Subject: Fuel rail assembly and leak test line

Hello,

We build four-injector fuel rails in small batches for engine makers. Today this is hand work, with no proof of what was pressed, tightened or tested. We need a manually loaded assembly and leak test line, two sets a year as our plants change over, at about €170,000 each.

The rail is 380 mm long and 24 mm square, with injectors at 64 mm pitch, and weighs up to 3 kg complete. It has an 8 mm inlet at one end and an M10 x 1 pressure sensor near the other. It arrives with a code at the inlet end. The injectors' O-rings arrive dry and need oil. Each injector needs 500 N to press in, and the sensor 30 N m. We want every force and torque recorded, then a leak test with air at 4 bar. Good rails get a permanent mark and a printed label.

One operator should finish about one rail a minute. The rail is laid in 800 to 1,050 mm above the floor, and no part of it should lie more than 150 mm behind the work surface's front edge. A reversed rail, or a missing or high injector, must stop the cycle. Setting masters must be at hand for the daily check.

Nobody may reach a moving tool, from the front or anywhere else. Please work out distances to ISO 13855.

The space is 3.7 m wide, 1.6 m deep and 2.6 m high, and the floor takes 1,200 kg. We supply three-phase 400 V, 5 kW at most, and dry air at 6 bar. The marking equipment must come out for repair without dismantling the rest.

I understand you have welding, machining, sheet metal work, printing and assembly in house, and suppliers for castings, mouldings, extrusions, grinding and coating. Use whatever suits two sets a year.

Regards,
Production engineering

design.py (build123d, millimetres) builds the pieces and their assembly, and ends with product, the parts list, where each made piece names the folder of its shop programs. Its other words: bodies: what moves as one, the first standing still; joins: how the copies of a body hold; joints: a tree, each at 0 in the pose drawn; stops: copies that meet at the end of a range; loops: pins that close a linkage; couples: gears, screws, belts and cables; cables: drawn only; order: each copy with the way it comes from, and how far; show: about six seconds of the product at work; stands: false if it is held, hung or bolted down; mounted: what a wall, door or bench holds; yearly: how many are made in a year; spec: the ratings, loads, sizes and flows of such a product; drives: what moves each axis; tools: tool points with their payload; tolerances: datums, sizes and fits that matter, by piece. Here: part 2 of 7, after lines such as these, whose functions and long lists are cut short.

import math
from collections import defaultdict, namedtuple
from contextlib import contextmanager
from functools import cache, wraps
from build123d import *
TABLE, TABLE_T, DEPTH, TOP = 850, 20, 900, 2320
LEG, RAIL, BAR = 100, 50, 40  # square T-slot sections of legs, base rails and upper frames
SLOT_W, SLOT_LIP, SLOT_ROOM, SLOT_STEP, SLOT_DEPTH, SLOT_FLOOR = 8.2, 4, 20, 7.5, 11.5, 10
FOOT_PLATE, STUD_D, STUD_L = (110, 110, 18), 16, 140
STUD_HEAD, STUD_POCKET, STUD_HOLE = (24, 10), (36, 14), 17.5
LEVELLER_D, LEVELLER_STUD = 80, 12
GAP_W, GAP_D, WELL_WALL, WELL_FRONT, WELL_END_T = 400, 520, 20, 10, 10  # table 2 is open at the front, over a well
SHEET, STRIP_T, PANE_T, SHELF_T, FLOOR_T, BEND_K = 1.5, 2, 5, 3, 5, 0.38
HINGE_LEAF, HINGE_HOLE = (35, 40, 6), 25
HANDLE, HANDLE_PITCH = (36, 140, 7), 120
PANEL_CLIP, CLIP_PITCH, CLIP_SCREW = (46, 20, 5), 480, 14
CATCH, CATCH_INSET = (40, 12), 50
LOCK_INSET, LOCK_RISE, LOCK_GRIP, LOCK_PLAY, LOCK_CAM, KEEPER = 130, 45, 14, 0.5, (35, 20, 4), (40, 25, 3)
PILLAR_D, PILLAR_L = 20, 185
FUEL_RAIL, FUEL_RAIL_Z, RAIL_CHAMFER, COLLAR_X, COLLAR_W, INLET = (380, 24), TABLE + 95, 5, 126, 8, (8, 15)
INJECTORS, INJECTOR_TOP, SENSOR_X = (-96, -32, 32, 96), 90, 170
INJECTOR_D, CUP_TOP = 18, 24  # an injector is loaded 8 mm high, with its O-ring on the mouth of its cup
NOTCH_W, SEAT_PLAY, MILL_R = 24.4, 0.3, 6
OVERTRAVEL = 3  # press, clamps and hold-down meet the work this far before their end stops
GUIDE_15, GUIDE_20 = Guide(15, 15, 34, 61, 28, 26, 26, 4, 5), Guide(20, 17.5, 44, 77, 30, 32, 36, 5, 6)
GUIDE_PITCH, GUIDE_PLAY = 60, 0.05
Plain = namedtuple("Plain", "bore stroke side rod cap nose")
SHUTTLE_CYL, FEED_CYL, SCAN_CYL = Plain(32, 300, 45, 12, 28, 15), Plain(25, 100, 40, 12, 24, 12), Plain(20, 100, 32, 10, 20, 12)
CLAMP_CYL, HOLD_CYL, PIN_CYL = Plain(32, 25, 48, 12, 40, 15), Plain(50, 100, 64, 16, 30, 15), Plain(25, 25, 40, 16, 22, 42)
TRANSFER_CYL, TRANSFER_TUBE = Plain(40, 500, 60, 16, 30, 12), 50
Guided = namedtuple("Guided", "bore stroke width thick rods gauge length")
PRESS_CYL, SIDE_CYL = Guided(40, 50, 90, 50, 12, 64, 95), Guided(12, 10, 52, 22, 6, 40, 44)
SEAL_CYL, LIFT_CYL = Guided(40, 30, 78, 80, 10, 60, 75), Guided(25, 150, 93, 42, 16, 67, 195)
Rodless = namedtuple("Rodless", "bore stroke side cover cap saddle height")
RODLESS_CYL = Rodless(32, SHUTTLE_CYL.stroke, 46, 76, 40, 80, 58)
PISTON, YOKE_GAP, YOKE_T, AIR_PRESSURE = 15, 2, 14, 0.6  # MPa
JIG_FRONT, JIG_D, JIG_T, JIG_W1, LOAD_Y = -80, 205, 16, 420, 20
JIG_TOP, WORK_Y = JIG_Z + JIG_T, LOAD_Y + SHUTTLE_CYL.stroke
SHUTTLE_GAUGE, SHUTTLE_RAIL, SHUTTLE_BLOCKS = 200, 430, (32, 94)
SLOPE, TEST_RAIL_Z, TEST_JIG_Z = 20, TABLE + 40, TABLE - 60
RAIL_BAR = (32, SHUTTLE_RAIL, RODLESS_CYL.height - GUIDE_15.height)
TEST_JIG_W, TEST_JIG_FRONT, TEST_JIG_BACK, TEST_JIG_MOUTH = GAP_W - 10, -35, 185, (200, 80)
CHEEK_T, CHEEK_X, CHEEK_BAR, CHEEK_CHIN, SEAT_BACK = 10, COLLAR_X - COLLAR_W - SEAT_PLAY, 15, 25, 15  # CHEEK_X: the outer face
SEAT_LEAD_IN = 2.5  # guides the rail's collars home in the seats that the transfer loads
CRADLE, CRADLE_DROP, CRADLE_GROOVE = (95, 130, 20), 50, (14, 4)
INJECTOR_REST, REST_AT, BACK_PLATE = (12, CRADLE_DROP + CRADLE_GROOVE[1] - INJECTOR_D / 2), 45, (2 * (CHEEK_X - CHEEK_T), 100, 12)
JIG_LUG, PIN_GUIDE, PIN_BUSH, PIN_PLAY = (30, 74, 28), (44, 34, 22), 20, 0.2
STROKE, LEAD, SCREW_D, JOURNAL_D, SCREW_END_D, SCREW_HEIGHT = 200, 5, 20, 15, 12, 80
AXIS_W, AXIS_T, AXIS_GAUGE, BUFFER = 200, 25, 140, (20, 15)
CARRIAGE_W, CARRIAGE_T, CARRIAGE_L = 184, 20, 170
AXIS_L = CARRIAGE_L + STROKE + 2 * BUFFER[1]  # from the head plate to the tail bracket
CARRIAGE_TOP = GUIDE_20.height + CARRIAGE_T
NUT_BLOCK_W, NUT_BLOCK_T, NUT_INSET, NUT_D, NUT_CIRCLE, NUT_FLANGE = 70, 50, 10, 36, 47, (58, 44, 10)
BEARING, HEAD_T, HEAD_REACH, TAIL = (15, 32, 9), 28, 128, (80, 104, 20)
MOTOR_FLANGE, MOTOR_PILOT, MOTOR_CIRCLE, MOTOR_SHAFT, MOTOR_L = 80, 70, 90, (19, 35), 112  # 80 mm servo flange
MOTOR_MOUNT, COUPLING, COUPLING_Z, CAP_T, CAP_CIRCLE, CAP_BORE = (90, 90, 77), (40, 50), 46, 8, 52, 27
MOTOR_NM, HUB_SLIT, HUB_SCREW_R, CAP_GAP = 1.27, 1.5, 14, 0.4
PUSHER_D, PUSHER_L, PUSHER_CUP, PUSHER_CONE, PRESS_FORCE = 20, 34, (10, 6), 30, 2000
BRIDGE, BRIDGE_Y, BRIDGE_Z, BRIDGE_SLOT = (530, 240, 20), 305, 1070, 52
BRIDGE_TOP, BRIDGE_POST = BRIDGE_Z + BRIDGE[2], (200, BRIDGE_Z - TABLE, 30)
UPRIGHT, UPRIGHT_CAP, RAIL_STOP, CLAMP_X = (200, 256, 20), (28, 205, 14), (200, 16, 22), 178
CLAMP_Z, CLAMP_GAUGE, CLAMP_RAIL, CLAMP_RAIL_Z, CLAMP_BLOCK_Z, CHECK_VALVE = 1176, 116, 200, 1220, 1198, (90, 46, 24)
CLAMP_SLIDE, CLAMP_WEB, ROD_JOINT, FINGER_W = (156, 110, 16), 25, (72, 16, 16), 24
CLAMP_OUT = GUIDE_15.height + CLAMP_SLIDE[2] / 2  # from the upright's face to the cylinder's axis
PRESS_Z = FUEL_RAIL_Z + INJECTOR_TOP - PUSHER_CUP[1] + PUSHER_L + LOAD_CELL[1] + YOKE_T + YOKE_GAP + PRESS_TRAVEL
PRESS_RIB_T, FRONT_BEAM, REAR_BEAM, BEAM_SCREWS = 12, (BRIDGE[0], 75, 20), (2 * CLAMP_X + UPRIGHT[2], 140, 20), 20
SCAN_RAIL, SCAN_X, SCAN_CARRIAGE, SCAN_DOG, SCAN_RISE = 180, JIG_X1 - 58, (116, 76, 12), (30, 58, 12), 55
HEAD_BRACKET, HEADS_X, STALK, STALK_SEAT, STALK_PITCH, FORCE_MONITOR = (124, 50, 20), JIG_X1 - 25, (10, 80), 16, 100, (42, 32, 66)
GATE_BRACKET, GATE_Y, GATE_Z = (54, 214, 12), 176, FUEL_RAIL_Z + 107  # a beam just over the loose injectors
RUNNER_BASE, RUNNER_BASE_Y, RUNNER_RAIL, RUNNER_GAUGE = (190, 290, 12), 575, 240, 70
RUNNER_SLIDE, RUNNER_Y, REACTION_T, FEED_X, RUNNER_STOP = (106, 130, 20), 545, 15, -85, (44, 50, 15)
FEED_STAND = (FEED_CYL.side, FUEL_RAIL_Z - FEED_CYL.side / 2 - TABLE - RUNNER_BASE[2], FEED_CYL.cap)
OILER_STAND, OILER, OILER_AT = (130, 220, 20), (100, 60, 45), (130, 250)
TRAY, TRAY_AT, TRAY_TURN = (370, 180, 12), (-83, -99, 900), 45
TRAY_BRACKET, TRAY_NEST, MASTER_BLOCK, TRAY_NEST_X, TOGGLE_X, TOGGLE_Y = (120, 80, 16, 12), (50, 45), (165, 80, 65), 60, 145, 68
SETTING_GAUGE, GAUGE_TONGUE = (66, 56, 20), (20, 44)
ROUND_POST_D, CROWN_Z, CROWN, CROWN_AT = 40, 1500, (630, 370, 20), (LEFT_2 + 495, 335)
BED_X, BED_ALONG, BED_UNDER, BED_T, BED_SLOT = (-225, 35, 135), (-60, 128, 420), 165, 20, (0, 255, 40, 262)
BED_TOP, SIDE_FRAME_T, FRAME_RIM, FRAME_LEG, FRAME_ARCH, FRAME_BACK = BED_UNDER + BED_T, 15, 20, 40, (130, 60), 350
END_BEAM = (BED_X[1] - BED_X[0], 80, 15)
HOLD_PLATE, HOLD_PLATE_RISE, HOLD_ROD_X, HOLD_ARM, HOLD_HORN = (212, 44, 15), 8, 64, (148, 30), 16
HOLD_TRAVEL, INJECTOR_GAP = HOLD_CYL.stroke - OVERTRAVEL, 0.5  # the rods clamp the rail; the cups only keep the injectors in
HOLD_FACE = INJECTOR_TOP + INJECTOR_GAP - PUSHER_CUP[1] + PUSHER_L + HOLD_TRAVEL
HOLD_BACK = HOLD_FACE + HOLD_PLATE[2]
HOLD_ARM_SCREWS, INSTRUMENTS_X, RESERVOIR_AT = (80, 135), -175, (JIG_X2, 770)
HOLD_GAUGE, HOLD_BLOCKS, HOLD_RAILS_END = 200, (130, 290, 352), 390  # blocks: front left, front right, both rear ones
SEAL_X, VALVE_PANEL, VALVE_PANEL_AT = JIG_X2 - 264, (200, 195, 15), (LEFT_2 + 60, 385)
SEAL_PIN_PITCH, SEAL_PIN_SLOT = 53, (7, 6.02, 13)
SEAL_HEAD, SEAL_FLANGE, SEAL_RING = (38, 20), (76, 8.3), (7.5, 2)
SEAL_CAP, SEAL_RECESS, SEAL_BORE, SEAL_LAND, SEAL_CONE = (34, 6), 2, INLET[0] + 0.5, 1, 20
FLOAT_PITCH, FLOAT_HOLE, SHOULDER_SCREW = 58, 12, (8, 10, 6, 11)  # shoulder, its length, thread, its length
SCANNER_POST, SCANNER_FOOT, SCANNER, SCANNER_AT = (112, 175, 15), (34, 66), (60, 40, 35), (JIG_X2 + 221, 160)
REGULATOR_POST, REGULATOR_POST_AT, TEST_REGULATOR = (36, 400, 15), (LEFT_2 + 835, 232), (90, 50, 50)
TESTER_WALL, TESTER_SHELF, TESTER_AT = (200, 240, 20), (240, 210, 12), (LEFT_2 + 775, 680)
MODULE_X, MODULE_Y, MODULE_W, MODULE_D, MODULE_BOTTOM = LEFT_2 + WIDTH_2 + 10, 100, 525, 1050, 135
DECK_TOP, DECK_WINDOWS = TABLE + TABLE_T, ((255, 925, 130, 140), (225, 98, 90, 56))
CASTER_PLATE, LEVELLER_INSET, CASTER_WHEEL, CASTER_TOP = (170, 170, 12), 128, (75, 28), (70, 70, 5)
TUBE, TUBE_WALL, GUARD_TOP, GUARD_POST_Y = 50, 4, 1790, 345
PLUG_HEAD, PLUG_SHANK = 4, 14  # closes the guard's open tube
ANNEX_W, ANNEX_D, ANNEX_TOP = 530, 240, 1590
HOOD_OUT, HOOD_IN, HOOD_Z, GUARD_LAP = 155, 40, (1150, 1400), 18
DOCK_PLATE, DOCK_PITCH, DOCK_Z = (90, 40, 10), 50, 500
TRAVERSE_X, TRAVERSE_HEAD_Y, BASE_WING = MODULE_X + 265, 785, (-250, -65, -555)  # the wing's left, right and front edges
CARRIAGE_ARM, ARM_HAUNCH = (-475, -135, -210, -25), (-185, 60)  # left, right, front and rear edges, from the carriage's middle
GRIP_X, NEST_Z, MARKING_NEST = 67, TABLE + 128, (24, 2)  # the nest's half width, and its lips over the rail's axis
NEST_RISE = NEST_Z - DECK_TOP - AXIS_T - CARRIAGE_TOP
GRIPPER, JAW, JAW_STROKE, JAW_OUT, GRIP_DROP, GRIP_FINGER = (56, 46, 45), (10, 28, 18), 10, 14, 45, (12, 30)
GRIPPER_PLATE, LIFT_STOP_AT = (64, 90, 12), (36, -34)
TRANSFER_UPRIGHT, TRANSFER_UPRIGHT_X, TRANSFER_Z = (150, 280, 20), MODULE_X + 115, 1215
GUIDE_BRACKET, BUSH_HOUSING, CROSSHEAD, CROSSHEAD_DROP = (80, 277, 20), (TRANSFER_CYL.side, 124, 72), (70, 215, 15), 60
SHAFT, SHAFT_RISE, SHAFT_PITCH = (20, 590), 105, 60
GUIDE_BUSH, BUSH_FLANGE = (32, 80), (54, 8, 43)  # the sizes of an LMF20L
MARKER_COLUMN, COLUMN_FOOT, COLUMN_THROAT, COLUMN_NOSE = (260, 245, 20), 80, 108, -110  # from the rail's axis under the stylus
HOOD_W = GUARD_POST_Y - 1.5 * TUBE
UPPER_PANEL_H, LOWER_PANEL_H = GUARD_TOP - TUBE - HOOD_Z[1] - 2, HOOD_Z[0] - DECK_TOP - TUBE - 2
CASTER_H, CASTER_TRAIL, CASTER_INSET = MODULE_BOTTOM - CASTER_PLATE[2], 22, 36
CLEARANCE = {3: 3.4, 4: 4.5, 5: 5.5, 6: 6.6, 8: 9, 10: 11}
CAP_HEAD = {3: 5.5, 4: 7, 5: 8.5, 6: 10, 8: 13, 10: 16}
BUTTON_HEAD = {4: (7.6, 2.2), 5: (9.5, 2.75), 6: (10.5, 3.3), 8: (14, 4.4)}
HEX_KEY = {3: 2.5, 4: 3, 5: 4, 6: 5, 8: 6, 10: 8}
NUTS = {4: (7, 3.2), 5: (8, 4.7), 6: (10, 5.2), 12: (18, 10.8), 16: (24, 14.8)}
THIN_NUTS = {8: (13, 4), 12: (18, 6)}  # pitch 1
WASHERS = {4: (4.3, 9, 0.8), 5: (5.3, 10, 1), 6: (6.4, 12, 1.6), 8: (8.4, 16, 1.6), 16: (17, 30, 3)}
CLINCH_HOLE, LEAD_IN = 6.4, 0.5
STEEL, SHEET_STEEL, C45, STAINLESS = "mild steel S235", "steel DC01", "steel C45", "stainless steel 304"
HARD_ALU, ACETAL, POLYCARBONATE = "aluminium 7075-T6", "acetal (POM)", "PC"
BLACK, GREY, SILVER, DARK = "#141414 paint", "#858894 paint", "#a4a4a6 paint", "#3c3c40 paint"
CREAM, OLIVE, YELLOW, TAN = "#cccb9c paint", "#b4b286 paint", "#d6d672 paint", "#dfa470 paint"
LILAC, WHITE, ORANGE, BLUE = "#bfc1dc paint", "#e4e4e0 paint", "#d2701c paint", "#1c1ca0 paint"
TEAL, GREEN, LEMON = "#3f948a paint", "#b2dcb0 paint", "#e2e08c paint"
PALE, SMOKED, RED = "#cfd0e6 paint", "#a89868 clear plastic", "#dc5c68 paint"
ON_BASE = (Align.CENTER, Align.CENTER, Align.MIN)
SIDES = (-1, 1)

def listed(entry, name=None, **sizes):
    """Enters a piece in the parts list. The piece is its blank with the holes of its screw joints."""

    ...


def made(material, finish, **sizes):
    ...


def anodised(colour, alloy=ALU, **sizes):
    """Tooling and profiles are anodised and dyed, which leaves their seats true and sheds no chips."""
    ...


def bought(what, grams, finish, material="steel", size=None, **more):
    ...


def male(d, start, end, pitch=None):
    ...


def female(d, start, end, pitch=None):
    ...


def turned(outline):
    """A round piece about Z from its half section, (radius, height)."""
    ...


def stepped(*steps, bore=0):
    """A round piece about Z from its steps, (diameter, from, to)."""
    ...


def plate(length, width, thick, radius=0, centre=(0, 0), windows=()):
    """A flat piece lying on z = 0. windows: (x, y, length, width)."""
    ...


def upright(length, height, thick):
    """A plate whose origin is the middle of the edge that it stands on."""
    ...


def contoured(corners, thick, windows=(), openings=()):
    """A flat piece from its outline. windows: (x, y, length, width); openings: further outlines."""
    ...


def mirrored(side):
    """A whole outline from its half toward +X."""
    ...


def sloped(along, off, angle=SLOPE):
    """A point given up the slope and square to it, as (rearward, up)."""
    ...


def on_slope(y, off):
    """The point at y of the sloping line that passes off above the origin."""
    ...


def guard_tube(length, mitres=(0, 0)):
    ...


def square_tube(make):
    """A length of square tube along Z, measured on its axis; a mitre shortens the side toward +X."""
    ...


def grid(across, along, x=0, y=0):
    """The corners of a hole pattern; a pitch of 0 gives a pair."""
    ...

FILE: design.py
@anodised(GREY)
def make_rail_bar():
    return plate(*RAIL_BAR, radius=2)


def sloping_seat():
    """From the rear to the front: a vee for two faces of the tilted rail, open straight upward. The origin is the rail's axis."""
    half = FUEL_RAIL[1] / 2
    return [(*on_slope(SEAT_BACK, -half), MILL_R), (*sloped(-half, -half), MILL_R)]


def seat_plate(corners, openings=()):
    """It stands just inside a collar of the rail. Both faces have a lead-in all round but for the foot."""
    blank = contoured(corners, CHEEK_T, openings=openings)
    with BuildPart() as part:
        add(blank)
        rims = [face.outer_wire().edges().sort_by(Axis.Y) for face in part.faces().filter_by(Plane.XY)]
        chamfer([edge for rim in rims for edge in rim[1:]], SEAT_LEAD_IN)
    return part.part


@anodised(GREEN, lead_in=SEAT_LEAD_IN)
def make_jig_cheek():
    top, foot, front, back = FUEL_RAIL[1] / 2, TEST_JIG_Z + JIG_T - TEST_RAIL_Z, TEST_JIG_FRONT - LOAD_Y, TEST_JIG_BACK - LOAD_Y
    crest = [(*on_slope(back, top), 3), (*on_slope(SEAT_BACK, top), 3), *sloping_seat(), (*sloped(-top, top), 3), (*on_slope(front, top), 3)]
    upper, lower = top - CHEEK_BAR, MILL_R - CRADLE_DROP
    window = [sloped(REST_AT, upper), on_slope(back - CHEEK_BAR, upper), on_slope(back - CHEEK_BAR, lower), sloped(-top, lower)]
    return seat_plate([(front + CHEEK_CHIN, foot), (back, foot), *crest, (front, foot / 2, 3)], openings=[[(*p, MILL_R) for p in window]])


CRADLE_X = CHEEK_X - CHEEK_T - CRADLE[0] / 2


@anodised(GREEN, grooves=[(x - CRADLE_X, *CRADLE_GROOVE) for x in INJECTORS if x > 0])
def make_cradle_block():  # a groove under each injector locates its rest
    wide, long, thick = CRADLE
    with BuildPart() as part:
        Box(wide, long, thick, align=ON_BASE)
        for x, across, deep in make_cradle_block.grooves:
            with Locations((x, 0, thick - deep)):
                Box(across, long, deep, align=ON_BASE, mode=Mode.SUBTRACT)
    return part.part


@made(ACETAL, "white plastic")
def make_injector_rest():
    return stepped((INJECTOR_REST[0], 0, INJECTOR_REST[1]))


@anodised(GREY)
def make_jig_back_plate():
    return upright(*BACK_PLATE)


@made(C45, "zinc steel")
def make_jig_lug():
    return upright(*JIG_LUG)


# ================================================================ made pieces: ball screw axis
@anodised(LEMON)
def make_traverse_base():
    half, tail, (left, right, front) = AXIS_W / 2, -AXIS_L - TAIL[2], BASE_WING
    return contoured([(half, 0, 3), (left, 0, 3), (left, front, 8), (right, front, 8), (right, tail, 10), (half, tail, 3)], AXIS_T)


@anodised(RED)
def make_traverse_carriage():
    """Its arm reaches over the edge of table 2."""
    x, y, (left, right, front, rear) = CARRIAGE_W / 2, CARRIAGE_L / 2, CARRIAGE_ARM
    arm = [(right, -y, 12), (right, front, 5), (left, front, 5), (left, rear, 5), (ARM_HAUNCH[0], rear, 12), (-x, ARM_HAUNCH[1], 12)]
    return contoured([(x, y, 3), (x, -y, 3), *arm, (-x, y, 3)], CARRIAGE_T)


@anodised(RED)
def make_nut_block():
    """The origin lies on the screw's axis; the carriage is toward +Y."""
    half = NUT_BLOCK_W / 2
    return contoured(mirrored([(half, -half, 12), (half, SCREW_HEIGHT - CARRIAGE_TOP)]), NUT_BLOCK_T)


@anodised(LEMON)
def make_traverse_head():
    half = AXIS_GAUGE / 2
    return contoured(mirrored([(MOTOR_MOUNT[0] / 2 + 3, SCREW_HEIGHT - HEAD_REACH, 8), (half, SCREW_HEIGHT / 4, 8), (half, SCREW_HEIGHT + AXIS_T)]), HEAD_T)


@anodised(SILVER)
def make_tail_bracket():
    half, reach = TAIL[0] / 2, TAIL[1] - SCREW_HEIGHT
    return contoured([(-half, SCREW_HEIGHT), (-half, -reach, 10), (half, -reach, 10), (half, SCREW_HEIGHT)], TAIL[2])


@made(C45, "blackened steel")
def make_bearing_cap():  # its rim centres the motor mount
    rim, spigot, face, end = (MOTOR_PILOT - 0.06) / 2, (BEARING[1] - 0.06) / 2, CAP_T - CAP_GAP, CAP_T + 2
    return turned([(CAP_BORE / 2, 0), (rim, 0), (rim, face), (spigot, face), (spigot, end - LEAD_IN), (spigot - LEAD_IN, end), (CAP_BORE / 2, end)])


@anodised("#2e4a4a")
def make_motor_mount():
    return plate(*MOTOR_MOUNT, radius=6)


# ================================================================ made pieces: station 1 tooling
@made(STAINLESS, "stainless steel")
def make_pusher():  # its cone gathers a tip that stands up to 4 mm aside
    cup, deep = PUSHER_CUP
    mouth = cup / 2 + deep * math.tan(math.radians(PUSHER_CONE))
    return turned([(0, 0), (PUSHER_D / 2, 0), (PUSHER_D / 2, PUSHER_L - 0.5), (PUSHER_D / 2 - 0.5, PUSHER_L), (mouth, PUSHER_L), (cup / 2, PUSHER_L - deep), (0, PUSHER_L - deep)])


@anodised("#4a5470")
def make_bridge_post():
    long, high, thick = BRIDGE_POST
    return plate(long, high, thick, centre=(0, high / 2), windows=[(0, high / 2, long / 2, high / 2)])


@anodised("#5c544c")
def make_bridge():
    y, left, right = WORK_Y - BRIDGE_Y, -CLAMP_X - CLAMP_SLIDE[2], max(INJECTORS) + PRESS_CYL.thick / 2
    return plate(*BRIDGE, radius=3, windows=[((left + right) / 2, y + BRIDGE_SLOT / 2, right - left, 2 * BRIDGE_SLOT), (CLAMP_X, y, 2 * CLAMP_SLIDE[2], BRIDGE_SLOT)])


@anodised("#6c6460")
def make_front_beam():
    return upright(*FRONT_BEAM)


@anodised("#50545c")
def make_rear_beam():
    return upright(*REAR_BEAM)


@anodised("#84d094")
def make_press_rib():
    """It spans from beam to beam; x = 0 lies under the cylinder's axis."""
    front, back = (BRIDGE_Y + side * UPRIGHT[0] / 2 - WORK_Y for side in SIDES)
    half, top, low = PRESS_CYL.width / 2, PRESS_Z + PRESS_CYL.length - BRIDGE_TOP, FRONT_BEAM[1]
    return contoured([(front, 0), (back, 0), (back, REAR_BEAM[1]), (half, top, 5), (-half, top, 5), (-half - 20, low, 10), (front, low)], PRESS_RIB_T)


@anodised("#7a5c58")
def make_scanner_carriage():
    return plate(*SCAN_CARRIAGE, radius=4)


@anodised(SILVER)
def make_scanner_dog():
    return upright(*SCAN_DOG)


@anodised(WHITE)
def make_head_bracket():
    long, high, thick = HEAD_BRACKET
    return contoured(mirrored([(long / 5, 0), (long / 2, high - thick, 3), (long / 2, high, 3)]), thick)


@made(STAINLESS, "stainless steel")
def make_stalk():
    return stepped((STALK[0], 0, STALK[1] + STALK_SEAT))


@anodised("#d8dc84")
def make_gate_bracket():
    long, high, thick = GATE_BRACKET
    return contoured([(-long / 2, 0), (long / 2, 0), (long / 2, high, 3), (-thick, high, 3), (-long / 2, high - long, 3)], thick)


@anodised(BLUE)
def make_clamp_upright():
    return upright(*UPRIGHT)


@anodised("#dcd8ec")
def make_upright_cap():
    return plate(*UPRIGHT_CAP, radius=3)


@anodised("#dcd8ec")
def make_rail_stop():
    return plate(*RAIL_STOP, radius=2)


@anodised(SILVER)
def make_cylinder_spacer():
    return plate(CLAMP_CYL.side, barrel_length(CLAMP_CYL), CLAMP_OUT - CLAMP_CYL.side / 2, 3)


@anodised("#8c8890")
def make_clamp_slide():
    """A fork on two guide blocks, with the finger under it; the origin is the floor of the fork."""
    (wide, high, thick), stem, fork = CLAMP_SLIDE, FINGER_W / 2, CLAMP_GAUGE - CLAMP_SLIDE[0] / 2
    tip = FUEL_RAIL_Z + FUEL_RAIL[1] / 2 + CLAMP_CYL.stroke - OVERTRAVEL - (CLAMP_Z - CLAMP_CYL.nose - ROD_JOINT[2])
    ear = [(wide / 2, -CLAMP_WEB, 8), (wide / 2, high - CLAMP_WEB, 3), (fork, high - CLAMP_WEB, 3), (fork, 0, MILL_R)]
    return contoured(mirrored([(stem, tip, 3), (stem, -CLAMP_WEB, MILL_R), *ear]), thick)


@anodised("#d8d890")
def make_rod_joint():
    long, thick, high = ROD_JOINT
    return contoured(mirrored([(long / 2 - MILL_R + 1, 0), (long / 2, MILL_R - 1), (long / 2, high)]), thick)


@anodised(LEMON)
def make_runner_base():
    return plate(*RUNNER_BASE, radius=6, centre=(FEED_X / 5, 0))


@anodised(WHITE)
def make_runner_slide():
    return upright(*RUNNER_SLIDE)


@anodised("#84d094")
def make_reaction_plate():
    """The origin lies on the spindle's axis; a lug reaches across to the feed cylinder."""
    half, top, low, lug = RUNNER_SLIDE[0] / 2, 36, TABLE + RUNNER_BASE[2] + GUIDE_15.height - 4 - FUEL_RAIL_Z, 16
    return contoured([(-half, low), (half, low), (half, -top, 6), (top, top, 6), (-top, top, 6), (FEED_X - lug, lug, 6), (FEED_X - lug, -lug, 6)], REACTION_T)


@anodised(DARK)
def make_feed_stand():
    return upright(*FEED_STAND)


@anodised(SILVER)
def make_runner_stop():
    return upright(*RUNNER_STOP)


@anodised("#4a6484")
def make_oiler_stand():
    return upright(*OILER_STAND)


@anodised("#e0a878")
def make_tray():
    return plate(*TRAY, radius=5)


@anodised(DARK)
def make_tray_bracket():
    reach, rise, arm, flange = TRAY_BRACKET
    return contoured([(0, rise), (-flange, rise), (-flange, 0, MILL_R), (-reach, 0), (-reach, -arm), (0, -arm)], BAR)


@made(ACETAL, "black plastic")
def make_tray_nest():
    d, high = TRAY_NEST
    return turned([(0, 0), (d / 2, 0), (d / 2, high - 3), (d / 2 - 3, high), (12, high), (12, high - 15), (0, high - 15)])


@anodised("#c818c8")
def make_master_block():
    return plate(*MASTER_BLOCK, radius=6)


@anodised("#8a5230")
def make_setting_gauge():  # its tongue is the gauge for the pushers' height
    (wide, long, thick), (tongue, reach) = SETTING_GAUGE, GAUGE_TONGUE
    return contoured(mirrored([(tongue / 2, -long / 2 - reach, 3), (tongue / 2, -long / 2, MILL_R), (wide / 2, -long / 2, 3), (wide / 2, long / 2, 3)]), thick)


# ================================================================ made pieces: station 2 tooling
@made(C45, "#58b0a0 paint")
def make_left_round_post():
    return stepped((ROUND_POST_D, 0, CROWN_Z - TABLE))


@made(C45, "#b85c5c paint")
def make_right_round_post():
    return stepped((ROUND_POST_D, 0, CROWN_Z - TABLE))


@anodised(TEAL)
def make_crown():
    return plate(*CROWN, radius=12)


def side_frame_top(start):
    """The rear and upper edges of a side frame, about the rail's axis."""
    return [(FRAME_BACK, TABLE - TEST_RAIL_Z), (*sloped(BED_ALONG[2], BED_UNDER - FRAME_RIM), 5), (*sloped(BED_ALONG[2], BED_TOP + FRAME_RIM), 5), (*on_slope(start, BED_TOP + FRAME_RIM), 5)]


FRAME_FRONTS = sloped(BED_ALONG[0] - END_BEAM[2], BED_TOP + FRAME_RIM)[0], GAP_D + 10 - WORK_Y


@anodised("#ecd4d4")
def make_left_side_frame():
    """It steps over the seal head and the lock pin."""
    front, foot, (rear, high) = FRAME_FRONTS[0], TABLE - TEST_RAIL_Z, FRAME_ARCH
    arch = [(front + FRAME_LEG, foot), (front + FRAME_LEG, high, 12), (rear, high, 12), (rear, foot)]
    return contoured([*side_frame_top(front), (front, foot), *arch], SIDE_FRAME_T)


@anodised(GREY)
def make_right_side_frame():
    return contoured([*side_frame_top(FRAME_FRONTS[1]), (FRAME_FRONTS[1], TABLE - TEST_RAIL_Z)], SIDE_FRAME_T)


@anodised("#484850")
def make_slide_bed():
    """Its front right corner is left open for the gripper."""
    (left, middle, right), (front, step, back) = BED_X, BED_ALONG
    return contoured([(left, front), (middle, front), (middle, step, 8), (right, step, 3), (right, back), (left, back)], BED_T, [BED_SLOT])


@anodised("#7a5638")
def make_end_beam():
    return plate(*END_BEAM, radius=3)


@anodised("#9c94ac")
def make_hold_down_carriage():
    outer, inner, end = HOLD_GAUGE / 2 + 21, HOLD_GAUGE / 2 - 21, GUIDE_15.block_l / 2
    nose, front, back = HOLD_BLOCKS[0] - end, HOLD_BLOCKS[1] - end, HOLD_BLOCKS[2] + end
    return contoured([(-outer, nose, 3), (-inner, nose, 3), (-inner, front, 12), (outer, front, 3), (outer, back, 3), (-outer, back, 3)], CARRIAGE_T)


@anodised(SILVER)
def make_hold_down_arm():
    """It hangs from the carriage through the bed; the piston rod pulls at its horn."""
    (long, thick), seat, low = HOLD_ARM, BED_TOP + GUIDE_15.height, HOLD_PLATE_RISE - HOLD_PLATE[1] / 2
    root, pad, hollow = HOLD_BACK + HOLD_HORN, HOLD_BACK + HOLD_ARM_SCREWS[0] - 12, seat - 12  # the hollow lets the rod's screw in
    horn = [(pad, seat), (pad, hollow, MILL_R), (root, hollow, MILL_R), (root, seat + CARRIAGE_T, 3), (HOLD_BACK, seat + CARRIAGE_T, 3)]
    return contoured([(HOLD_BACK, low), (HOLD_BACK + thick, low, 5), (HOLD_BACK + long, BED_UNDER - 15, 5), (HOLD_BACK + long, seat), *horn], thick)


@anodised("#7a5638")
def make_hold_down_plate():
    return plate(*HOLD_PLATE, radius=5, centre=(0, -HOLD_PLATE_RISE))


@made(ACETAL, "white plastic")
def make_hold_down_rod():
    return stepped((PILLAR_D, 0, HOLD_FACE - HOLD_TRAVEL - FUEL_RAIL[1] / 2))


@anodised("#58a088")
def make_pin_guide():
    return upright(*PIN_GUIDE)


@anodised("#d8d0dc")
def make_valve_panel():
    return upright(*VALVE_PANEL)


@anodised(WHITE)
def make_regulator_post():
    return upright(*REGULATOR_POST)


@made(STAINLESS, "stainless steel")
def make_seal_head():
    (d, high), (flange, thick), (bore, cord) = SEAL_HEAD, SEAL_FLANGE, SEAL_RING
    gland, floor, way, rim, recess = bore / 2 + cord - 0.15, high - 1.25 * cord, SEAL_BORE / 2, high + SEAL_RECESS, SEAL_CAP[0] / 2
    outside = [(0, 0), (flange / 2, 0), (flange / 2, thick), (d / 2, thick), (d / 2, rim)]
    return turned([*outside, (recess, rim), (recess, high), (gland, high), (gland, floor), (way, floor), (way, thick), (0, thick)])


@made(STAINLESS, "stainless steel")
def make_seal_cap():  # its cone gathers an inlet that lies up to 2 mm aside
    r, thick = (SEAL_CAP[0] - 0.06) / 2, SEAL_CAP[1]
    mouth = SEAL_BORE / 2 + (thick - SEAL_LAND) * math.tan(math.radians(SEAL_CONE))
    return turned([(SEAL_BORE / 2, 0), (r, 0), (r, thick), (mouth, thick), (SEAL_BORE / 2, SEAL_LAND)])


@anodised(GREY)
def make_scanner_post():
    """It stands on the right wing and reaches out over the rail's path."""
    (long, high, thick), (foot, clear) = SCANNER_POST, SCANNER_FOOT
    return contoured([(-foot / 2, 0), (foot / 2, 0), (foot / 2, high), (foot / 2 - long, high), (foot / 2 - long, clear, 3), (-foot / 2, clear, MILL_R)], thick)


@anodised(SILVER)
def make_tester_wall():
    return upright(*TESTER_WALL)


@anodised(SILVER)
def make_tester_shelf():
    return plate(*TESTER_SHELF, radius=3, centre=(TESTER_SHELF[0] / 2, 0))


# ================================================================ made pieces: side module
@anodised(TAN)
def make_deck():
    return plate(MODULE_W, MODULE_D, TABLE_T, 0, (MODULE_W / 2, MODULE_D / 2), DECK_WINDOWS)


@made(STEEL, "#6c9494 paint")
def make_caster_plate():
    return plate(*CASTER_PLATE, 4, (CASTER_PLATE[0] / 2, CASTER_PLATE[1] / 2))


@made(STEEL, "zinc steel")
def make_docking_plate():
    return plate(*DOCK_PLATE, radius=4)


@guard_tube(MODULE_D - TUBE, (45, 45))
def make_guard_side_tube():
    return square_tube(make_guard_side_tube)


@guard_tube(MODULE_D - TUBE, (45, 45))
def make_guard_side_sill():
    return square_tube(make_guard_side_sill)


@guard_tube(MODULE_W - TUBE, (45, 45))
def make_guard_end_tube():
    return square_tube(make_guard_end_tube)


@guard_tube(MODULE_W - TUBE, (45, 45))
def make_guard_end_sill():
    return square_tube(make_guard_end_sill)


@guard_tube(GUARD_TOP - DECK_TOP - 2 * TUBE)
def make_guard_post():
    return square_tube(make_guard_post)


@guard_tube(GUARD_TOP - DECK_TOP - 2 * TUBE)
def make_front_hood_post():
    return square_tube(make_front_hood_post)


@guard_tube(GUARD_TOP - DECK_TOP - 2 * TUBE)
def make_front_guard_post():
    return square_tube(make_front_guard_post)


@guard_tube(GUARD_TOP - DECK_TOP - 2 * TUBE)
def make_rear_hood_post():
    return square_tube(make_rear_hood_post)


@guard_tube(MODULE_W - TUBE / 2, (0, 45))
def make_guard_front_sill():
    return square_tube(make_guard_front_sill)


@guard_tube(ANNEX_D - TUBE / 2, (45, 0))
def make_guard_short_sill():
    return square_tube(make_guard_short_sill)


@guard_tube(MODULE_D - 2 * TUBE)
def make_guard_tie():
    return square_tube(make_guard_tie)


@guard_tube(ANNEX_W - TUBE / 2, (0, 45))
def make_annex_arm():
    return square_tube(make_annex_arm)


@guard_tube(ANNEX_D - TUBE, (45, 45))
def make_annex_end_tube():
    return square_tube(make_annex_end_tube)


@guard_tube(ANNEX_TOP - DECK_TOP - 2 * TUBE)
def make_annex_post():
    return square_tube(make_annex_post)


@made(SHEET_STEEL, "#b4b6d4 paint")
def make_upper_guard_panel():
    return plate(HOOD_W + 2 * GUARD_LAP, UPPER_PANEL_H, SHEET, 2)


@made(SHEET_STEEL, "#b4b6d4 paint")
def make_lower_guard_panel():
    return plate(HOOD_W + 2 * GUARD_LAP, LOWER_PANEL_H, SHEET, 2)


@made(SHEET_STEEL, "#b4b6d4 paint")
def make_tie_panel():
    return plate(ANNEX_D, GUARD_TOP - ANNEX_TOP - TUBE + 2 * GUARD_LAP, SHEET, 2)


@made(POLYCARBONATE, "#308c90 clear plastic")
def make_annex_roof_pane():
    return plate(ANNEX_W - 2 * (TUBE - GUARD_LAP), ANNEX_D - 2 * (TUBE - GUARD_LAP), SHELF_T, 2)


@made(POLYCARBONATE, "#308c90 clear plastic")
def make_annex_end_pane():
    return plate(ANNEX_D - 2 * (TUBE - GUARD_LAP), ANNEX_TOP - DECK_TOP - 2 * (TUBE - GUARD_LAP), SHELF_T, 2)


@made(POLYCARBONATE, "#308c90 clear plastic")
def make_module_front_pane():
    return plate(MODULE_W - 4, GUARD_TOP - DECK_TOP - 4, PANE_T, 2)


@made(POLYCARBONATE, "#8890a4 clear plastic")
def make_hood_side():
    return plate(HOOD_OUT + HOOD_IN, HOOD_Z[1] - HOOD_Z[0], PANE_T)


@made(POLYCARBONATE, "#8890a4 clear plastic")
def make_hood_lid():
    return plate(HOOD_OUT, HOOD_W - 2 * PANE_T, PANE_T)


@made(POLYCARBONATE, "#8890a4 clear plastic")
def make_hood_end():
    return plate(HOOD_W - 2 * PANE_T, HOOD_Z[1] - HOOD_Z[0] - 2 * PANE_T, PANE_T)


@anodised(GREY)
def make_transfer_upright():
    return upright(*TRANSFER_UPRIGHT)


@anodised(GREY)
def make_guide_bracket():
    return plate(*GUIDE_BRACKET, radius=3, centre=(0, -GUIDE_BRACKET[1] / 2))


@anodised(SILVER)
def make_bush_housing():
    return plate(*BUSH_HOUSING, radius=3)


@anodised(GREY)
def make_crosshead():
    """The origin lies on the piston rod's axis."""
    return plate(*CROSSHEAD, radius=5, centre=(0, CROSSHEAD[1] / 2 - CROSSHEAD_DROP))


@anodised(SILVER)
def make_gripper_plate():
    return plate(*GRIPPER_PLATE, radius=3, centre=((GRIPPER_PLATE[0] - LIFT_CYL.thick) / 2 + 2, 0))


def grip_corners(side):
    """The three corners of the tilted rail that a finger takes, from below."""
    half = FUEL_RAIL[1] / 2
    flat = half - RAIL_CHAMFER
    return [sloped(side * along, side * off) for along, off in ((flat, -half), (half, -flat), (half, flat))][::side]


def gripper_finger(side):
    """Its vee closes round a face and a chamfer of the rail, so the grip does not rest on friction."""
    (low, root, high), (thick, wide) = grip_corners(side), GRIP_FINGER
    inner, outer, top, neck = side * JAW_OUT, side * (JAW_OUT + thick), GRIP_DROP - 1, GRIP_DROP - JAW[2] - 4
    return contoured([(inner, top), (outer, top), (outer, low[1], 3), low, (*root, MILL_R), high, (high[0], neck - 8), (inner, neck, MILL_R)], wide)


@anodised(SILVER, HARD_ALU)
def make_front_gripper_finger():
    return gripper_finger(-1)


@anodised(SILVER, HARD_ALU)
def make_rear_gripper_finger():
    return gripper_finger(1)


@made(ACETAL, "#602028 plastic", lead_in=SEAT_LEAD_IN)
def make_marking_nest():
    (half, lip), face = MARKING_NEST, -FUEL_RAIL[1] / 2
    mouth = sloped(face, MILL_R)
    return seat_plate([(-half, -NEST_RISE), (half, -NEST_RISE), (half, lip, 3), (SEAT_BACK, lip, 3), *sloping_seat(), (*mouth, 3), (-half, mouth[1], 3)])


@made(ACETAL, "#602028 plastic")
def make_marking_rest():  # the outer injectors lie on its front edge
    return stepped((INJECTOR_REST[0], 0, NEST_RISE + sloped(REST_AT, -INJECTOR_D / 2)[1]))


@anodised(SILVER)
def make_lift_stop():
    return stepped((BUFFER[0], 0, NEST_RISE + GRIP_DROP + GRIPPER[2] - BUFFER[1]))


@anodised("#d87874")
def make_marker_column():
    (back, top, thick), foot = MARKER_COLUMN, -NEST_RISE - CARRIAGE_TOP
    throat = [(COLUMN_NOSE + 50, COLUMN_THROAT, 5), (back - COLUMN_FOOT, COLUMN_THROAT, 30), (back - COLUMN_FOOT, foot)]
    return contoured([(back, foot), (back, top - COLUMN_FOOT, 10), (back - COLUMN_FOOT, top, 10), (COLUMN_NOSE, top, 5), *throat], thick)


# ================================================================ bought pieces: fasteners
def screw_shape(d, length, head, key, deep):
    tip = min(0.6, 0.12 * d)
    blank = turned([(0, -length), (d / 2 - tip, -length), (d / 2, tip - length), (d / 2, 0), *head, (0, head[-1][1])])
    with BuildPart() as part:
        add(blank)
        with BuildSketch(Plane.XY.offset(head[-1][1])) as socket:
            RegularPolygon(key / 2, 6, major_radius=False)
        extrude(socket.sketch, -deep, mode=Mode.SUBTRACT)
    return part.part


@cache
def cap_screw(d, length):
    r = CAP_HEAD[d] / 2

    @listed({"bought": f"ISO4762 M{d}x{length}"}, f"Cap screw M{d}x{length}")
    def make_cap_screw():
        return screw_shape(d, length, [(r, 0), (r, 0.9 * d), (0.9 * r, d)], HEX_KEY[d], 0.55 * d)

    return make_cap_screw

@cache
def button_screw(d, length):
    r, high = BUTTON_HEAD[d][0] / 2, BUTTON_HEAD[d][1]

    @listed({"bought": f"ISO7380 M{d}x{length}"}, f"Button screw M{d}x{length}")
    def make_button_screw():
        return screw_shape(d, length, [(r, 0), (r, 0.15 * high), (0.9 * r, 0.4 * high), (0.42 * r, high)], 0.6 * d, 0.6 * high)

    return make_button_screw


def hexagon(across, high, bore):
    with BuildPart() as part:
        with BuildSketch() as outline:
            RegularPolygon(across / 2, 6, major_radius=False)
            Circle(bore / 2, mode=Mode.SUBTRACT)
        extrude(outline.sketch, high)
    return part.part


@cache
def nut(d):
    @listed({"bought": f"ISO4032 M{d}"}, f"Nut M{d}")
    def make_nut():
        return hexagon(*NUTS[d], d)

    return make_nut


@cache
def slot_nut(d):
    """A hammer nut for slot 8: z = 0 is the profile's face, the slot runs along X."""

    @listed({"bought": f"hammer nut slot 8 M{d}", "grams": 4, "finish": "zinc steel", "material": "steel", "threads": [female(d, -0.5, -SLOT_STEP + 0.1)]}, f"Slot nut M{d}")
    def make_slot_nut():
        with BuildPart() as part:
            with Locations((0, 0, 0.1 - SLOT_STEP)):
                Box(SLOT_W - 0.2, 16, SLOT_STEP - SLOT_LIP - 0.1, align=ON_BASE)
                Cylinder(SLOT_W / 2 - 0.2, SLOT_STEP - 0.6, align=ON_BASE)
                Cylinder(d / 2, SLOT_STEP, align=ON_BASE, mode=Mode.SUBTRACT)
        return part.part

    return make_slot_nut


@cache
def thin_nut(d):
    @listed({"bought": f"ISO4035 M{d}x1"}, f"Thin nut M{d}")
    def make_thin_nut():
        return hexagon(*THIN_NUTS[d], d)

    return make_thin_nut


@cache
def washer(d):
    bore, outside, thick = WASHERS[d]

    @listed({"bought": f"ISO7089 M{d}"}, f"Washer M{d}")
    def make_washer():
        return stepped((outside, 0, thick), bore=bore)

    return make_washer


@listed({"bought": "CLINCH M5"})
def make_clinch_nut():
    return stepped((CLINCH_HOLE, -0.9, 0), (8.7, 0, 2), bore=5)


@cache
def dowel(d, length):
    tip = d / 10

    @listed({"bought": f"ISO2338 {d}x{length}"}, f"Dowel {d}x{length}")
    def make_dowel():
        return turned([(0, 0), (d / 2 - tip, 0), (d / 2, tip), (d / 2, length - tip), (d / 2 - tip, length), (0, length)])

    return make_dowel


@bought("shoulder screw ISO 7379, 8 x 10, M6", 12, "blackened steel", threads=[male(SHOULDER_SCREW[2], -SHOULDER_SCREW[3], 0)])
def make_shoulder_screw():
    shoulder, long, thread, reach = SHOULDER_SCREW
    blank = stepped((thread, -reach, 0), (shoulder, 0, long), (13, long, long + 5.5))
    with BuildPart() as part:
        add(blank)
        with BuildSketch(Plane.XY.offset(long + 5.5)) as socket:
            RegularPolygon(2, 6, major_radius=False)
        extrude(socket.sketch, -3.3, mode=Mode.SUBTRACT)
    return part.part


@bought(f"ribbed plug for square tube {TUBE} x {TUBE} x {TUBE_WALL}", 20, "black plastic", "PP")
def make_tube_plug():  # its ribs are drawn plain
    with BuildPart() as part:
        Box(TUBE, TUBE, PLUG_HEAD, align=ON_BASE)
        chamfer(part.edges().group_by(Axis.Z)[-1], 2)
        with BuildSketch() as shank:
            Rectangle(TUBE - 2 * TUBE_WALL, TUBE - 2 * TUBE_WALL)
        extrude(shank.sketch, -PLUG_SHANK)
        chamfer(part.edges().group_by(Axis.Z)[0], 1)
    return part.part


@bought("silicone sponge tube 8 x 12, cut 8 long", 1, "black rubber", "rubber silicone sponge")
def make_centring_sleeve():
    return stepped((FLOAT_HOLE, 0, 8), bore=SHOULDER_SCREW[0])


@listed({"bought": f"ISO4017 M{STUD_D}x{STUD_L}"})
def make_levelling_stud():
    with BuildPart() as part:
        with BuildSketch() as head:
            RegularPolygon(STUD_HEAD[0] / 2, 6, major_radius=False)
        extrude(head.sketch, STUD_HEAD[1])
        with Locations((0, 0, -STUD_L)):
            Cylinder(STUD_D / 2, STUD_L, align=ON_BASE)
    return part.part


def leveller(high):
    return turned([(0, 0), (LEVELLER_D / 2, 0), (LEVELLER_D / 2, 10), (14, 22), (14, 34), (LEVELLER_STUD / 2, 34), (LEVELLER_STUD / 2, high), (0, high)])


@bought("levelling foot 80, M12 x 125", 380, WHITE, threads=[male(LEVELLER_STUD, 34, 125)])
def make_short_leveller():
    return leveller(125)


@bought("levelling foot 80, M12 x 175", 420, WHITE, threads=[male(LEVELLER_STUD, 34, 175)])
def make_long_leveller():
    return leveller(175)


@bought("swivel caster 75, 150 kg", 520, DARK)
def make_caster_fork():
    wheel, wide = CASTER_WHEEL
    axle = wheel / 2 - CASTER_H
    with BuildPart() as part:
        with BuildSketch(Plane.YZ):
            Polygon((-22, -24), (-CASTER_TRAIL - 12, axle - 10), (10 - CASTER_TRAIL, axle - 10), (20, -34), (20, -24), align=None)
        extrude(amount=wide / 2 + 4, both=True)
        with Locations((0, 0, -CASTER_H)):
            Box(wide + 1, 2 * wheel, CASTER_H - 30, align=ON_BASE, mode=Mode.SUBTRACT)
        with Locations((0, 0, -24)):
            Cylinder(28, 20, align=ON_BASE)
        with Locations((0, 0, -CASTER_TOP[2])):
            Box(*CASTER_TOP, align=ON_BASE)
        with Locations((0, -CASTER_TRAIL, axle)):
            Cylinder(5, wide + 10, rotation=(0, 90, 0))
    return part.part


@bought("swivel caster 75, 150 kg", 180, "#202020 plastic", "PA6")
def make_caster_wheel():
    r, half = CASTER_WHEEL[0] / 2, CASTER_WHEEL[1] / 2
    return turned([(5.05, -half), (r - 3, -half), (r, 3 - half), (r, half - 3), (r - 3, half), (5.05, half)])


def hinge_leaf(side):
    """The pin lies along Y, one leaf's thickness above z = 0."""
    wide, high, thick = HINGE_LEAF
    with BuildPart() as part:
        with Locations((side * wide / 2, 0, 0)):
            Box(wide, high, thick, align=ON_BASE)
        with Locations(Plane.XZ * Pos(0, thick)):
            Cylinder(thick + 0.3, high, mode=Mode.SUBTRACT)
            knuckles = [(0, high / 2 - 0.2)] if side > 0 else [(end * 3 * high / 8, high / 4) for end in SIDES]
        for y, long in knuckles:
            with Locations((0, y, thick)):
                Cylinder(thick - 0.2, long, rotation=(90, 0, 0))
            with Locations((side * (thick / 2 + 1), y, 0.3)):
                Box(thick + 2, long, thick - 0.3, align=ON_BASE)
        with Locations((0, 0, thick)):
            Cylinder(2.55 if side > 0 else 2.5, high, rotation=(90, 0, 0), mode=Mode.SUBTRACT if side > 0 else Mode.ADD)
    return part.part


@bought("butt hinge 70 x 40", 45, "#8c8c70 paint", "zinc")
def make_hinge_frame_leaf():
    return hinge_leaf(-1)


@bought("butt hinge 70 x 40", 40, "#8c8c70 paint", "zinc")
def make_hinge_door_leaf():
    return hinge_leaf(1)


@bought("flat door pull 36 x 140", 70, "#b4b4b4 paint", "zinc")
def make_door_pull():
    with BuildPart() as part:
        with BuildSketch():
            RectangleRounded(HANDLE[0], HANDLE[1], 4)
        extrude(amount=HANDLE[2])
        with BuildSketch(Plane.XY.offset(1.5)):
            RectangleRounded(HANDLE[0] - 10, HANDLE_PITCH - 20, 4)
        extrude(amount=HANDLE[2], mode=Mode.SUBTRACT)
    return part.part


@bought("flat door pull 36 x 140 with grip and button", 90, "#b4b4b4 paint", "zinc")
def make_side_door_pull():
    blank = make_door_pull.blank()
    with BuildPart() as part:
        add(blank)
        with Locations((0, -15, 1.5)):
            Box(HANDLE[0] - 16, 60, HANDLE[2] - 1.5, align=ON_BASE)
        with Locations((0, 33, 1.5)):
            Cylinder(10, HANDLE[2], align=ON_BASE)
    return part.part


@bought("panel clip 46 x 20 for slot 8", 6, "black plastic", "PA6")
def make_panel_clip():
    return plate(*PANEL_CLIP, radius=4)


CAM_LOCK = "quarter-turn cabinet lock with double-bit key, cam 35"


@bought(CAM_LOCK, 45, "chrome", "zinc", threads=[male(22, 0, 8, 1)])
def make_lock_housing():  # z = 0 is the door's face
    return stepped((28, 0.1 - LOCK_GRIP, -SHEET), (22, -SHEET, 8), bore=14.1)


@bought(CAM_LOCK, 50, "zinc steel")
def make_lock_cam():  # drawn unlocked; a quarter turn puts it behind its keeper
    reach, wide, thick = LOCK_CAM
    with BuildPart() as part:
        with BuildSketch(Plane.XY.offset(-LOCK_GRIP - thick)):
            with Locations(((reach - wide / 2) / 2, 0)):
                RectangleRounded(reach + wide / 2, wide, 6)
        extrude(amount=thick)
        with Locations((0, 0, -LOCK_GRIP)):
            Cylinder(7, LOCK_GRIP + 10, align=ON_BASE)
        with Locations((0, 0, 8.1)):
            Cylinder(9, 1.9, align=ON_BASE)
        with Locations((0, 0, 4)):
            Box(10, 3, 6, align=ON_BASE, mode=Mode.SUBTRACT)
    return part.part


@bought("magnetic door catch 40 N with interlock switch 24 V", 40, "black plastic", "PA6")
def make_door_catch():
    with BuildPart() as part:
        with BuildSketch():
            with Locations((0, 17)):
                RectangleRounded(CATCH[0], 34, 2)
            with Locations((0, 19)):
                SlotCenterToCenter(11, CLEARANCE[5], rotation=90, mode=Mode.SUBTRACT)
        extrude(amount=CATCH[1])
    return part.part


@bought("self-adhesive steel strike 30 x 20", 5, "zinc steel")
def make_catch_strike():
    return plate(30, 20, 1)


# ================================================================ bought pieces: guides, cylinders, screws, motors
def guide_section(guide, play):
    half, top = guide.w / 2 + play, guide.h + play
    flank = [(half, 0), (half, guide.h - 9 + play), (half - 2, guide.h - 7 + play), (half - 2, guide.h - 6 - play), (half, guide.h - 4 - play), (half, top)]
    return flank + [(-x, z) for x, z in flank[::-1]]


def guide_rail(guide, length):
    with BuildPart() as part:
        with BuildSketch(Plane.XZ) as section:
            Polygon(*guide_section(guide, 0), align=None)
        extrude(section.sketch, length / 2, both=True)
    return part.part


def guide_block(guide):
    with BuildPart() as part:
        with Locations((0, 0, 4.5)):
            Box(guide.block_w, guide.block_l - 20, guide.height - 4.5, align=ON_BASE)
            Box(guide.block_w - 1, guide.block_l, guide.height - 5.5, align=ON_BASE)  # end caps with wipers
        with BuildSketch(Plane.XZ) as section:
            Polygon(*guide_section(guide, GUIDE_PLAY), align=None)
        extrude(section.sketch, guide.block_l, both=True, mode=Mode.SUBTRACT)
    return part.part


TRAVERSE_RAIL = AXIS_L - 10


@bought(f"profile rail size 15 x {SHUTTLE_RAIL}", 620, "steel", size=SHUTTLE_RAIL)
def make_shuttle_rail():
    return guide_rail(GUIDE_15, SHUTTLE_RAIL)


@bought(f"profile rail size 15 x {RUNNER_RAIL}", 350, "steel", size=RUNNER_RAIL)
def make_runner_rail():
    return guide_rail(GUIDE_15, RUNNER_RAIL)


@bought(f"profile rail size 15 x {CLAMP_RAIL}", 290, "steel", size=CLAMP_RAIL)
def make_clamp_rail():
    return guide_rail(GUIDE_15, CLAMP_RAIL)


@bought(f"profile rail size 15 x {SCAN_RAIL}", 260, "steel", size=SCAN_RAIL)
def make_scanner_rail():
    return guide_rail(GUIDE_15, SCAN_RAIL)


@bought(f"profile rail size 20 x {TRAVERSE_RAIL}", 860, "steel", size=TRAVERSE_RAIL)
def make_traverse_rail():
    return guide_rail(GUIDE_20, TRAVERSE_RAIL)


@bought("profile rail block size 15, wiper-sealed", 180, "steel")
def make_guide_block_15():
    return guide_block(GUIDE_15)


@bought("profile rail block size 20, wiper-sealed", 300, "steel")
def make_guide_block_20():
    return guide_block(GUIDE_20)


def barrel_length(cyl):
    return cyl.stroke + PISTON + 2 * cyl.cap


def barrel(cyl):
    """A square cylinder whose rod leaves along +Z from z = 0; ports and end switches lie toward +X."""
    length = barrel_length(cyl)
    with BuildPart() as part:
        with BuildSketch():
            RectangleRounded(cyl.side, cyl.side, 3)
            Circle(cyl.rod / 2 + 0.03, mode=Mode.SUBTRACT)
        extrude(amount=-length)
        with BuildSketch(Plane.XY.offset(-cyl.cap)):  # switch slots between the end covers
            with PolarLocations(cyl.side / 2, 4):
                Rectangle(4, 5)
        extrude(amount=-cyl.stroke - PISTON, mode=Mode.SUBTRACT)
        with Locations((0, 0, cyl.cap - length)):
            Cylinder(cyl.bore / 2, cyl.stroke + PISTON, align=ON_BASE, mode=Mode.SUBTRACT)
        with Locations((0, 0, -length)):
            Cylinder(cyl.rod, cyl.cap, align=ON_BASE)
        with Locations(*((cyl.side / 2 + 5, 0, z) for z in (-cyl.cap / 2, cyl.cap / 2 - length))):
            Cylinder(6, 12, rotation=(0, 90, 0))
        with Locations(*((cyl.side / 2 + 1, 10, z) for z in (-cyl.cap - 15, cyl.cap + 15 - length))):
            Box(6, 6, 26)
    return part.part


def piston_rod(cyl):
    """Drawn retracted, in the barrel's frame."""
    back = cyl.cap - barrel_length(cyl)
    return stepped((cyl.bore - 0.1, back, back + PISTON), (cyl.rod, back + PISTON, cyl.nose))


def port_heights(cyl):
    return -10, 10 - cyl.length


def switch_offset(cyl):
    return min(14, cyl.thick / 2 - 6)


def guided_body(cyl):
    """A guided cylinder whose yoke leaves along +Z; the guide rods lie along X, the ports toward +X."""
    with BuildPart() as part:
        with BuildSketch():
            RectangleRounded(cyl.width, cyl.thick, 4)
            with Locations(*grid(cyl.gauge, 0)):
                Circle(cyl.rods / 2 + 0.03, mode=Mode.SUBTRACT)
        extrude(amount=-cyl.length)
        with Locations((0, 0, -PISTON)):
            Cylinder(0.2 * cyl.bore + 0.03, PISTON, align=ON_BASE, mode=Mode.SUBTRACT)
        with Locations((0, 0, -2 * PISTON - cyl.stroke)):
            Cylinder(cyl.bore / 2, cyl.stroke + PISTON, align=ON_BASE, mode=Mode.SUBTRACT)
        with Locations(*((cyl.width / 2 + 5, 0, z) for z in port_heights(cyl))):
            Cylinder(6, 12, rotation=(0, 90, 0))
        with Locations(*((cyl.width / 2 + 1, switch_offset(cyl), z) for z in (-22, -22 - cyl.stroke))):
            Box(6, 6, 20)
    return part.part


def guided_yoke(cyl):
    back = -2 * PISTON - cyl.stroke
    with BuildPart() as part:
        with BuildSketch(Plane.XY.offset(YOKE_GAP)):
            RectangleRounded(cyl.width - 2, cyl.thick - 4, 4)
        extrude(amount=YOKE_T)
        with Locations(*((x, y, 2 - cyl.length) for x, y in grid(cyl.gauge, 0))):
            Cylinder(cyl.rods / 2, cyl.length, align=ON_BASE)
        with Locations((0, 0, back)):
            Cylinder(0.2 * cyl.bore, YOKE_GAP - back, align=ON_BASE)
            Cylinder(cyl.bore / 2 - 0.05, PISTON, align=ON_BASE)
    return part.part


def air_cylinder(cyl, grams, finish, extra=""):
    kind = {Plain: "", Guided: "guided ", Rodless: "rodless "}[type(cyl)] + "pneumatic cylinder"
    return bought(f"{kind} bore {cyl.bore} stroke {cyl.stroke}, 6 bar, with two speed controllers, two reed switches{extra}", grams, finish, "aluminium")


@air_cylinder(SHUTTLE_CYL, 1100, SILVER)
def make_shuttle_cylinder():
    return barrel(SHUTTLE_CYL)


@air_cylinder(SHUTTLE_CYL, 380, "chrome")
def make_shuttle_piston_rod():
    return piston_rod(SHUTTLE_CYL)


@air_cylinder(FEED_CYL, 450, WHITE)
def make_feed_cylinder():
    return barrel(FEED_CYL)


@air_cylinder(FEED_CYL, 150, "chrome")
def make_feed_piston_rod():
    return piston_rod(FEED_CYL)


@air_cylinder(SCAN_CYL, 230, "#4c4048 paint")
def make_scanner_cylinder():
    return barrel(SCAN_CYL)


@air_cylinder(SCAN_CYL, 100, "chrome")
def make_scanner_piston_rod():
    return piston_rod(SCAN_CYL)


@air_cylinder(CLAMP_CYL, 560, "#58505c paint")
def make_clamp_cylinder():
    return barrel(CLAMP_CYL)


@air_cylinder(CLAMP_CYL, 130, "chrome")
def make_clamp_piston_rod():
    return piston_rod(CLAMP_CYL)


@air_cylinder(PRESS_CYL, 850, "#d8d4b0 paint")
def make_press_cylinder():
    return guided_body(PRESS_CYL)


@air_cylinder(PRESS_CYL, 520, "steel")
def make_press_yoke():
    return guided_yoke(PRESS_CYL)


@air_cylinder(SIDE_CYL, 130, WHITE)
def make_side_clamp_cylinder():
    return guided_body(SIDE_CYL)


@air_cylinder(SIDE_CYL, 70, "steel")
def make_side_clamp_yoke():
    return guided_yoke(SIDE_CYL)


@air_cylinder(HOLD_CYL, 1300, "#888c94 paint")
def make_hold_down_cylinder():
    return barrel(HOLD_CYL)


@air_cylinder(HOLD_CYL, 400, "chrome")
def make_hold_down_piston_rod():
    return piston_rod(HOLD_CYL)


@air_cylinder(PIN_CYL, 300, "#44604c paint", " and hardened locking pin")
def make_lock_pin_cylinder():
    return barrel(PIN_CYL)


@air_cylinder(PIN_CYL, 170, "chrome", " and hardened locking pin")
def make_lock_pin():
    blank = piston_rod(PIN_CYL)
    with BuildPart() as part:
        add(blank)
        chamfer(part.edges().sort_by(Axis.Z)[-1], 2)
    return part.part


def rodless_ends(cyl):
    """The middles of the end covers."""
    return cyl.cap / 2, 1.5 * cyl.cap + cyl.saddle + cyl.stroke


@air_cylinder(RODLESS_CYL, 1900, "#a8b040 paint", " and end shock absorbers of 3 J")
def make_rodless_cylinder():
    """It lies on z = 0 and runs along Y from its front face; the ports lie toward +X."""
    cyl = RODLESS_CYL
    run, ends = cyl.stroke + cyl.saddle, rodless_ends(cyl)
    with BuildPart() as part:
        with BuildSketch():
            with Locations((0, cyl.cap + run / 2)):
                Rectangle(cyl.side, run)
            with Locations(*((0, y) for y in ends)):
                RectangleRounded(cyl.cover, cyl.cap, 4)
        extrude(amount=cyl.side)
        with Locations((0, cyl.cap + run / 2, cyl.side / 2)):
            Cylinder(cyl.bore / 2, run, rotation=(90, 0, 0), mode=Mode.SUBTRACT)
            Box(8.2, run, cyl.side, align=ON_BASE, mode=Mode.SUBTRACT)  # its sealing bands are left out
        with Locations(*((cyl.cover / 2 + 5, y, cyl.side / 2) for y in ends)):
            Cylinder(6, 12, rotation=(0, 90, 0))
        with Locations(*((cyl.side / 2 + 1, cyl.cap + cyl.saddle / 2 + y, cyl.side / 2) for y in (0, cyl.stroke))):
            Box(6, 26, 6)
    return part.part


@air_cylinder(RODLESS_CYL, 420, "#a8b040 paint", " and end shock absorbers of 3 J")
def make_rodless_saddle():
    cyl = RODLESS_CYL
    y = cyl.cap + cyl.saddle / 2
    with BuildPart() as part:
        with Locations((0, y, cyl.side / 2)):
            Cylinder(cyl.bore / 2 - 0.05, cyl.saddle, rotation=(90, 0, 0))
            Box(8, cyl.saddle - 20, cyl.side / 2 + 1, align=ON_BASE)
        with Locations((0, y, cyl.side + 0.5)):
            Box(cyl.side, cyl.saddle, cyl.height - cyl.side - 0.5, align=ON_BASE)
    return part.part


@air_cylinder(SEAL_CYL, 1000, "#70707c paint")
def make_seal_cylinder():
    """Of its two pin holes one is oblong, and takes up the error in their distance."""
    body = guided_body(SEAL_CYL)
    with BuildPart() as part:
        add(body)
        with BuildSketch(Plane.XZ.offset(SEAL_CYL.thick / 2)) as oblong:
            with Locations((SEAL_PIN_PITCH / 2, -SEAL_CYL.length / 2)):
                SlotOverall(*SEAL_PIN_SLOT[:2])
        extrude(oblong.sketch, -SEAL_PIN_SLOT[2], mode=Mode.SUBTRACT)
    return part.part


@air_cylinder(SEAL_CYL, 850, "steel")
def make_seal_yoke():
    return guided_yoke(SEAL_CYL)


@air_cylinder(LIFT_CYL, 1500, "#34383f paint", " and pilot check valves")
def make_lift_cylinder():
    return guided_body(LIFT_CYL)


@air_cylinder(LIFT_CYL, 950, "steel", " and pilot check valves")
def make_lift_yoke():
    return guided_yoke(LIFT_CYL)


@air_cylinder(TRANSFER_CYL, 1700, "#247a74 paint", " and air cushions")
def make_transfer_cylinder():
    """A round barrel behind a square mounting head."""
    cyl, length = TRANSFER_CYL, barrel_length(TRANSFER_CYL)
    tube = stepped((34, -length, 8 - length), (TRANSFER_TUBE, 8 - length, 0))
    with BuildPart() as part:
        add(tube)
        with BuildSketch():
            RectangleRounded(cyl.side, cyl.side, 4)
        extrude(amount=-GUIDE_BRACKET[0])
        with Locations(*((cyl.side / 2, 0, z) for z in (-cyl.cap / 2, cyl.cap / 2 - length))):
            Cylinder(6, 22, rotation=(0, 90, 0))
        with Locations(*((cyl.side / 2 - 3, 10, z) for z in (-cyl.cap - 15, cyl.cap + 15 - length))):
            Box(14, 6, 26)
        with Locations((0, 0, cyl.cap - length)):
            Cylinder(cyl.bore / 2, cyl.stroke + PISTON, align=ON_BASE, mode=Mode.SUBTRACT)
            Cylinder(cyl.rod / 2 + 0.03, length, align=ON_BASE, mode=Mode.SUBTRACT)
    return part.part


@air_cylinder(TRANSFER_CYL, 950, "chrome", " and air cushions")
def make_transfer_piston_rod():
    return piston_rod(TRANSFER_CYL)


@bought(f"hardened and ground shaft {SHAFT[0]} g6 x {SHAFT[1]}, one end tapped", 1450, "#e8e8f0 chrome")
def make_guide_shaft():
    r, long = SHAFT[0] / 2, SHAFT[1]
    return turned([(0, 0), (r - 1, 0), (r, 1), (r, long - 1), (r - 1, long), (0, long)])


@bought("flanged guide bush 20 x 32 x 80, graphite-plugged bronze", 420, "bronze", "bronze")
def make_guide_bush():  # the outstretched transfer puts 20 N m on each, or 1 MPa
    return stepped((GUIDE_BUSH[0] - 0.02, BUSH_FLANGE[1] - GUIDE_BUSH[1], 0), (BUSH_FLANGE[0], 0, BUSH_FLANGE[1]), bore=SHAFT[0] + 0.06)


@bought(f"sintered bronze bush {PIN_CYL.rod} x {PIN_BUSH} x {PIN_GUIDE[2]}", 18, "bronze", "bronze")
def make_pin_bush():
    return stepped((PIN_BUSH + 0.04, 0, PIN_GUIDE[2]), bore=PIN_CYL.rod + 0.08)


PARALLEL_GRIPPER = f"parallel gripper: twin pneumatic cylinder bore 20 with rack and pinion, {JAW_STROKE} mm a jaw, 6 bar, with two reed switches"
JAW_RACK, JAW_PINION = (2 * JAW_STROKE + 22, 8, 10), 10
RACK_Y = (JAW_PINION + JAW_RACK[1]) / 2
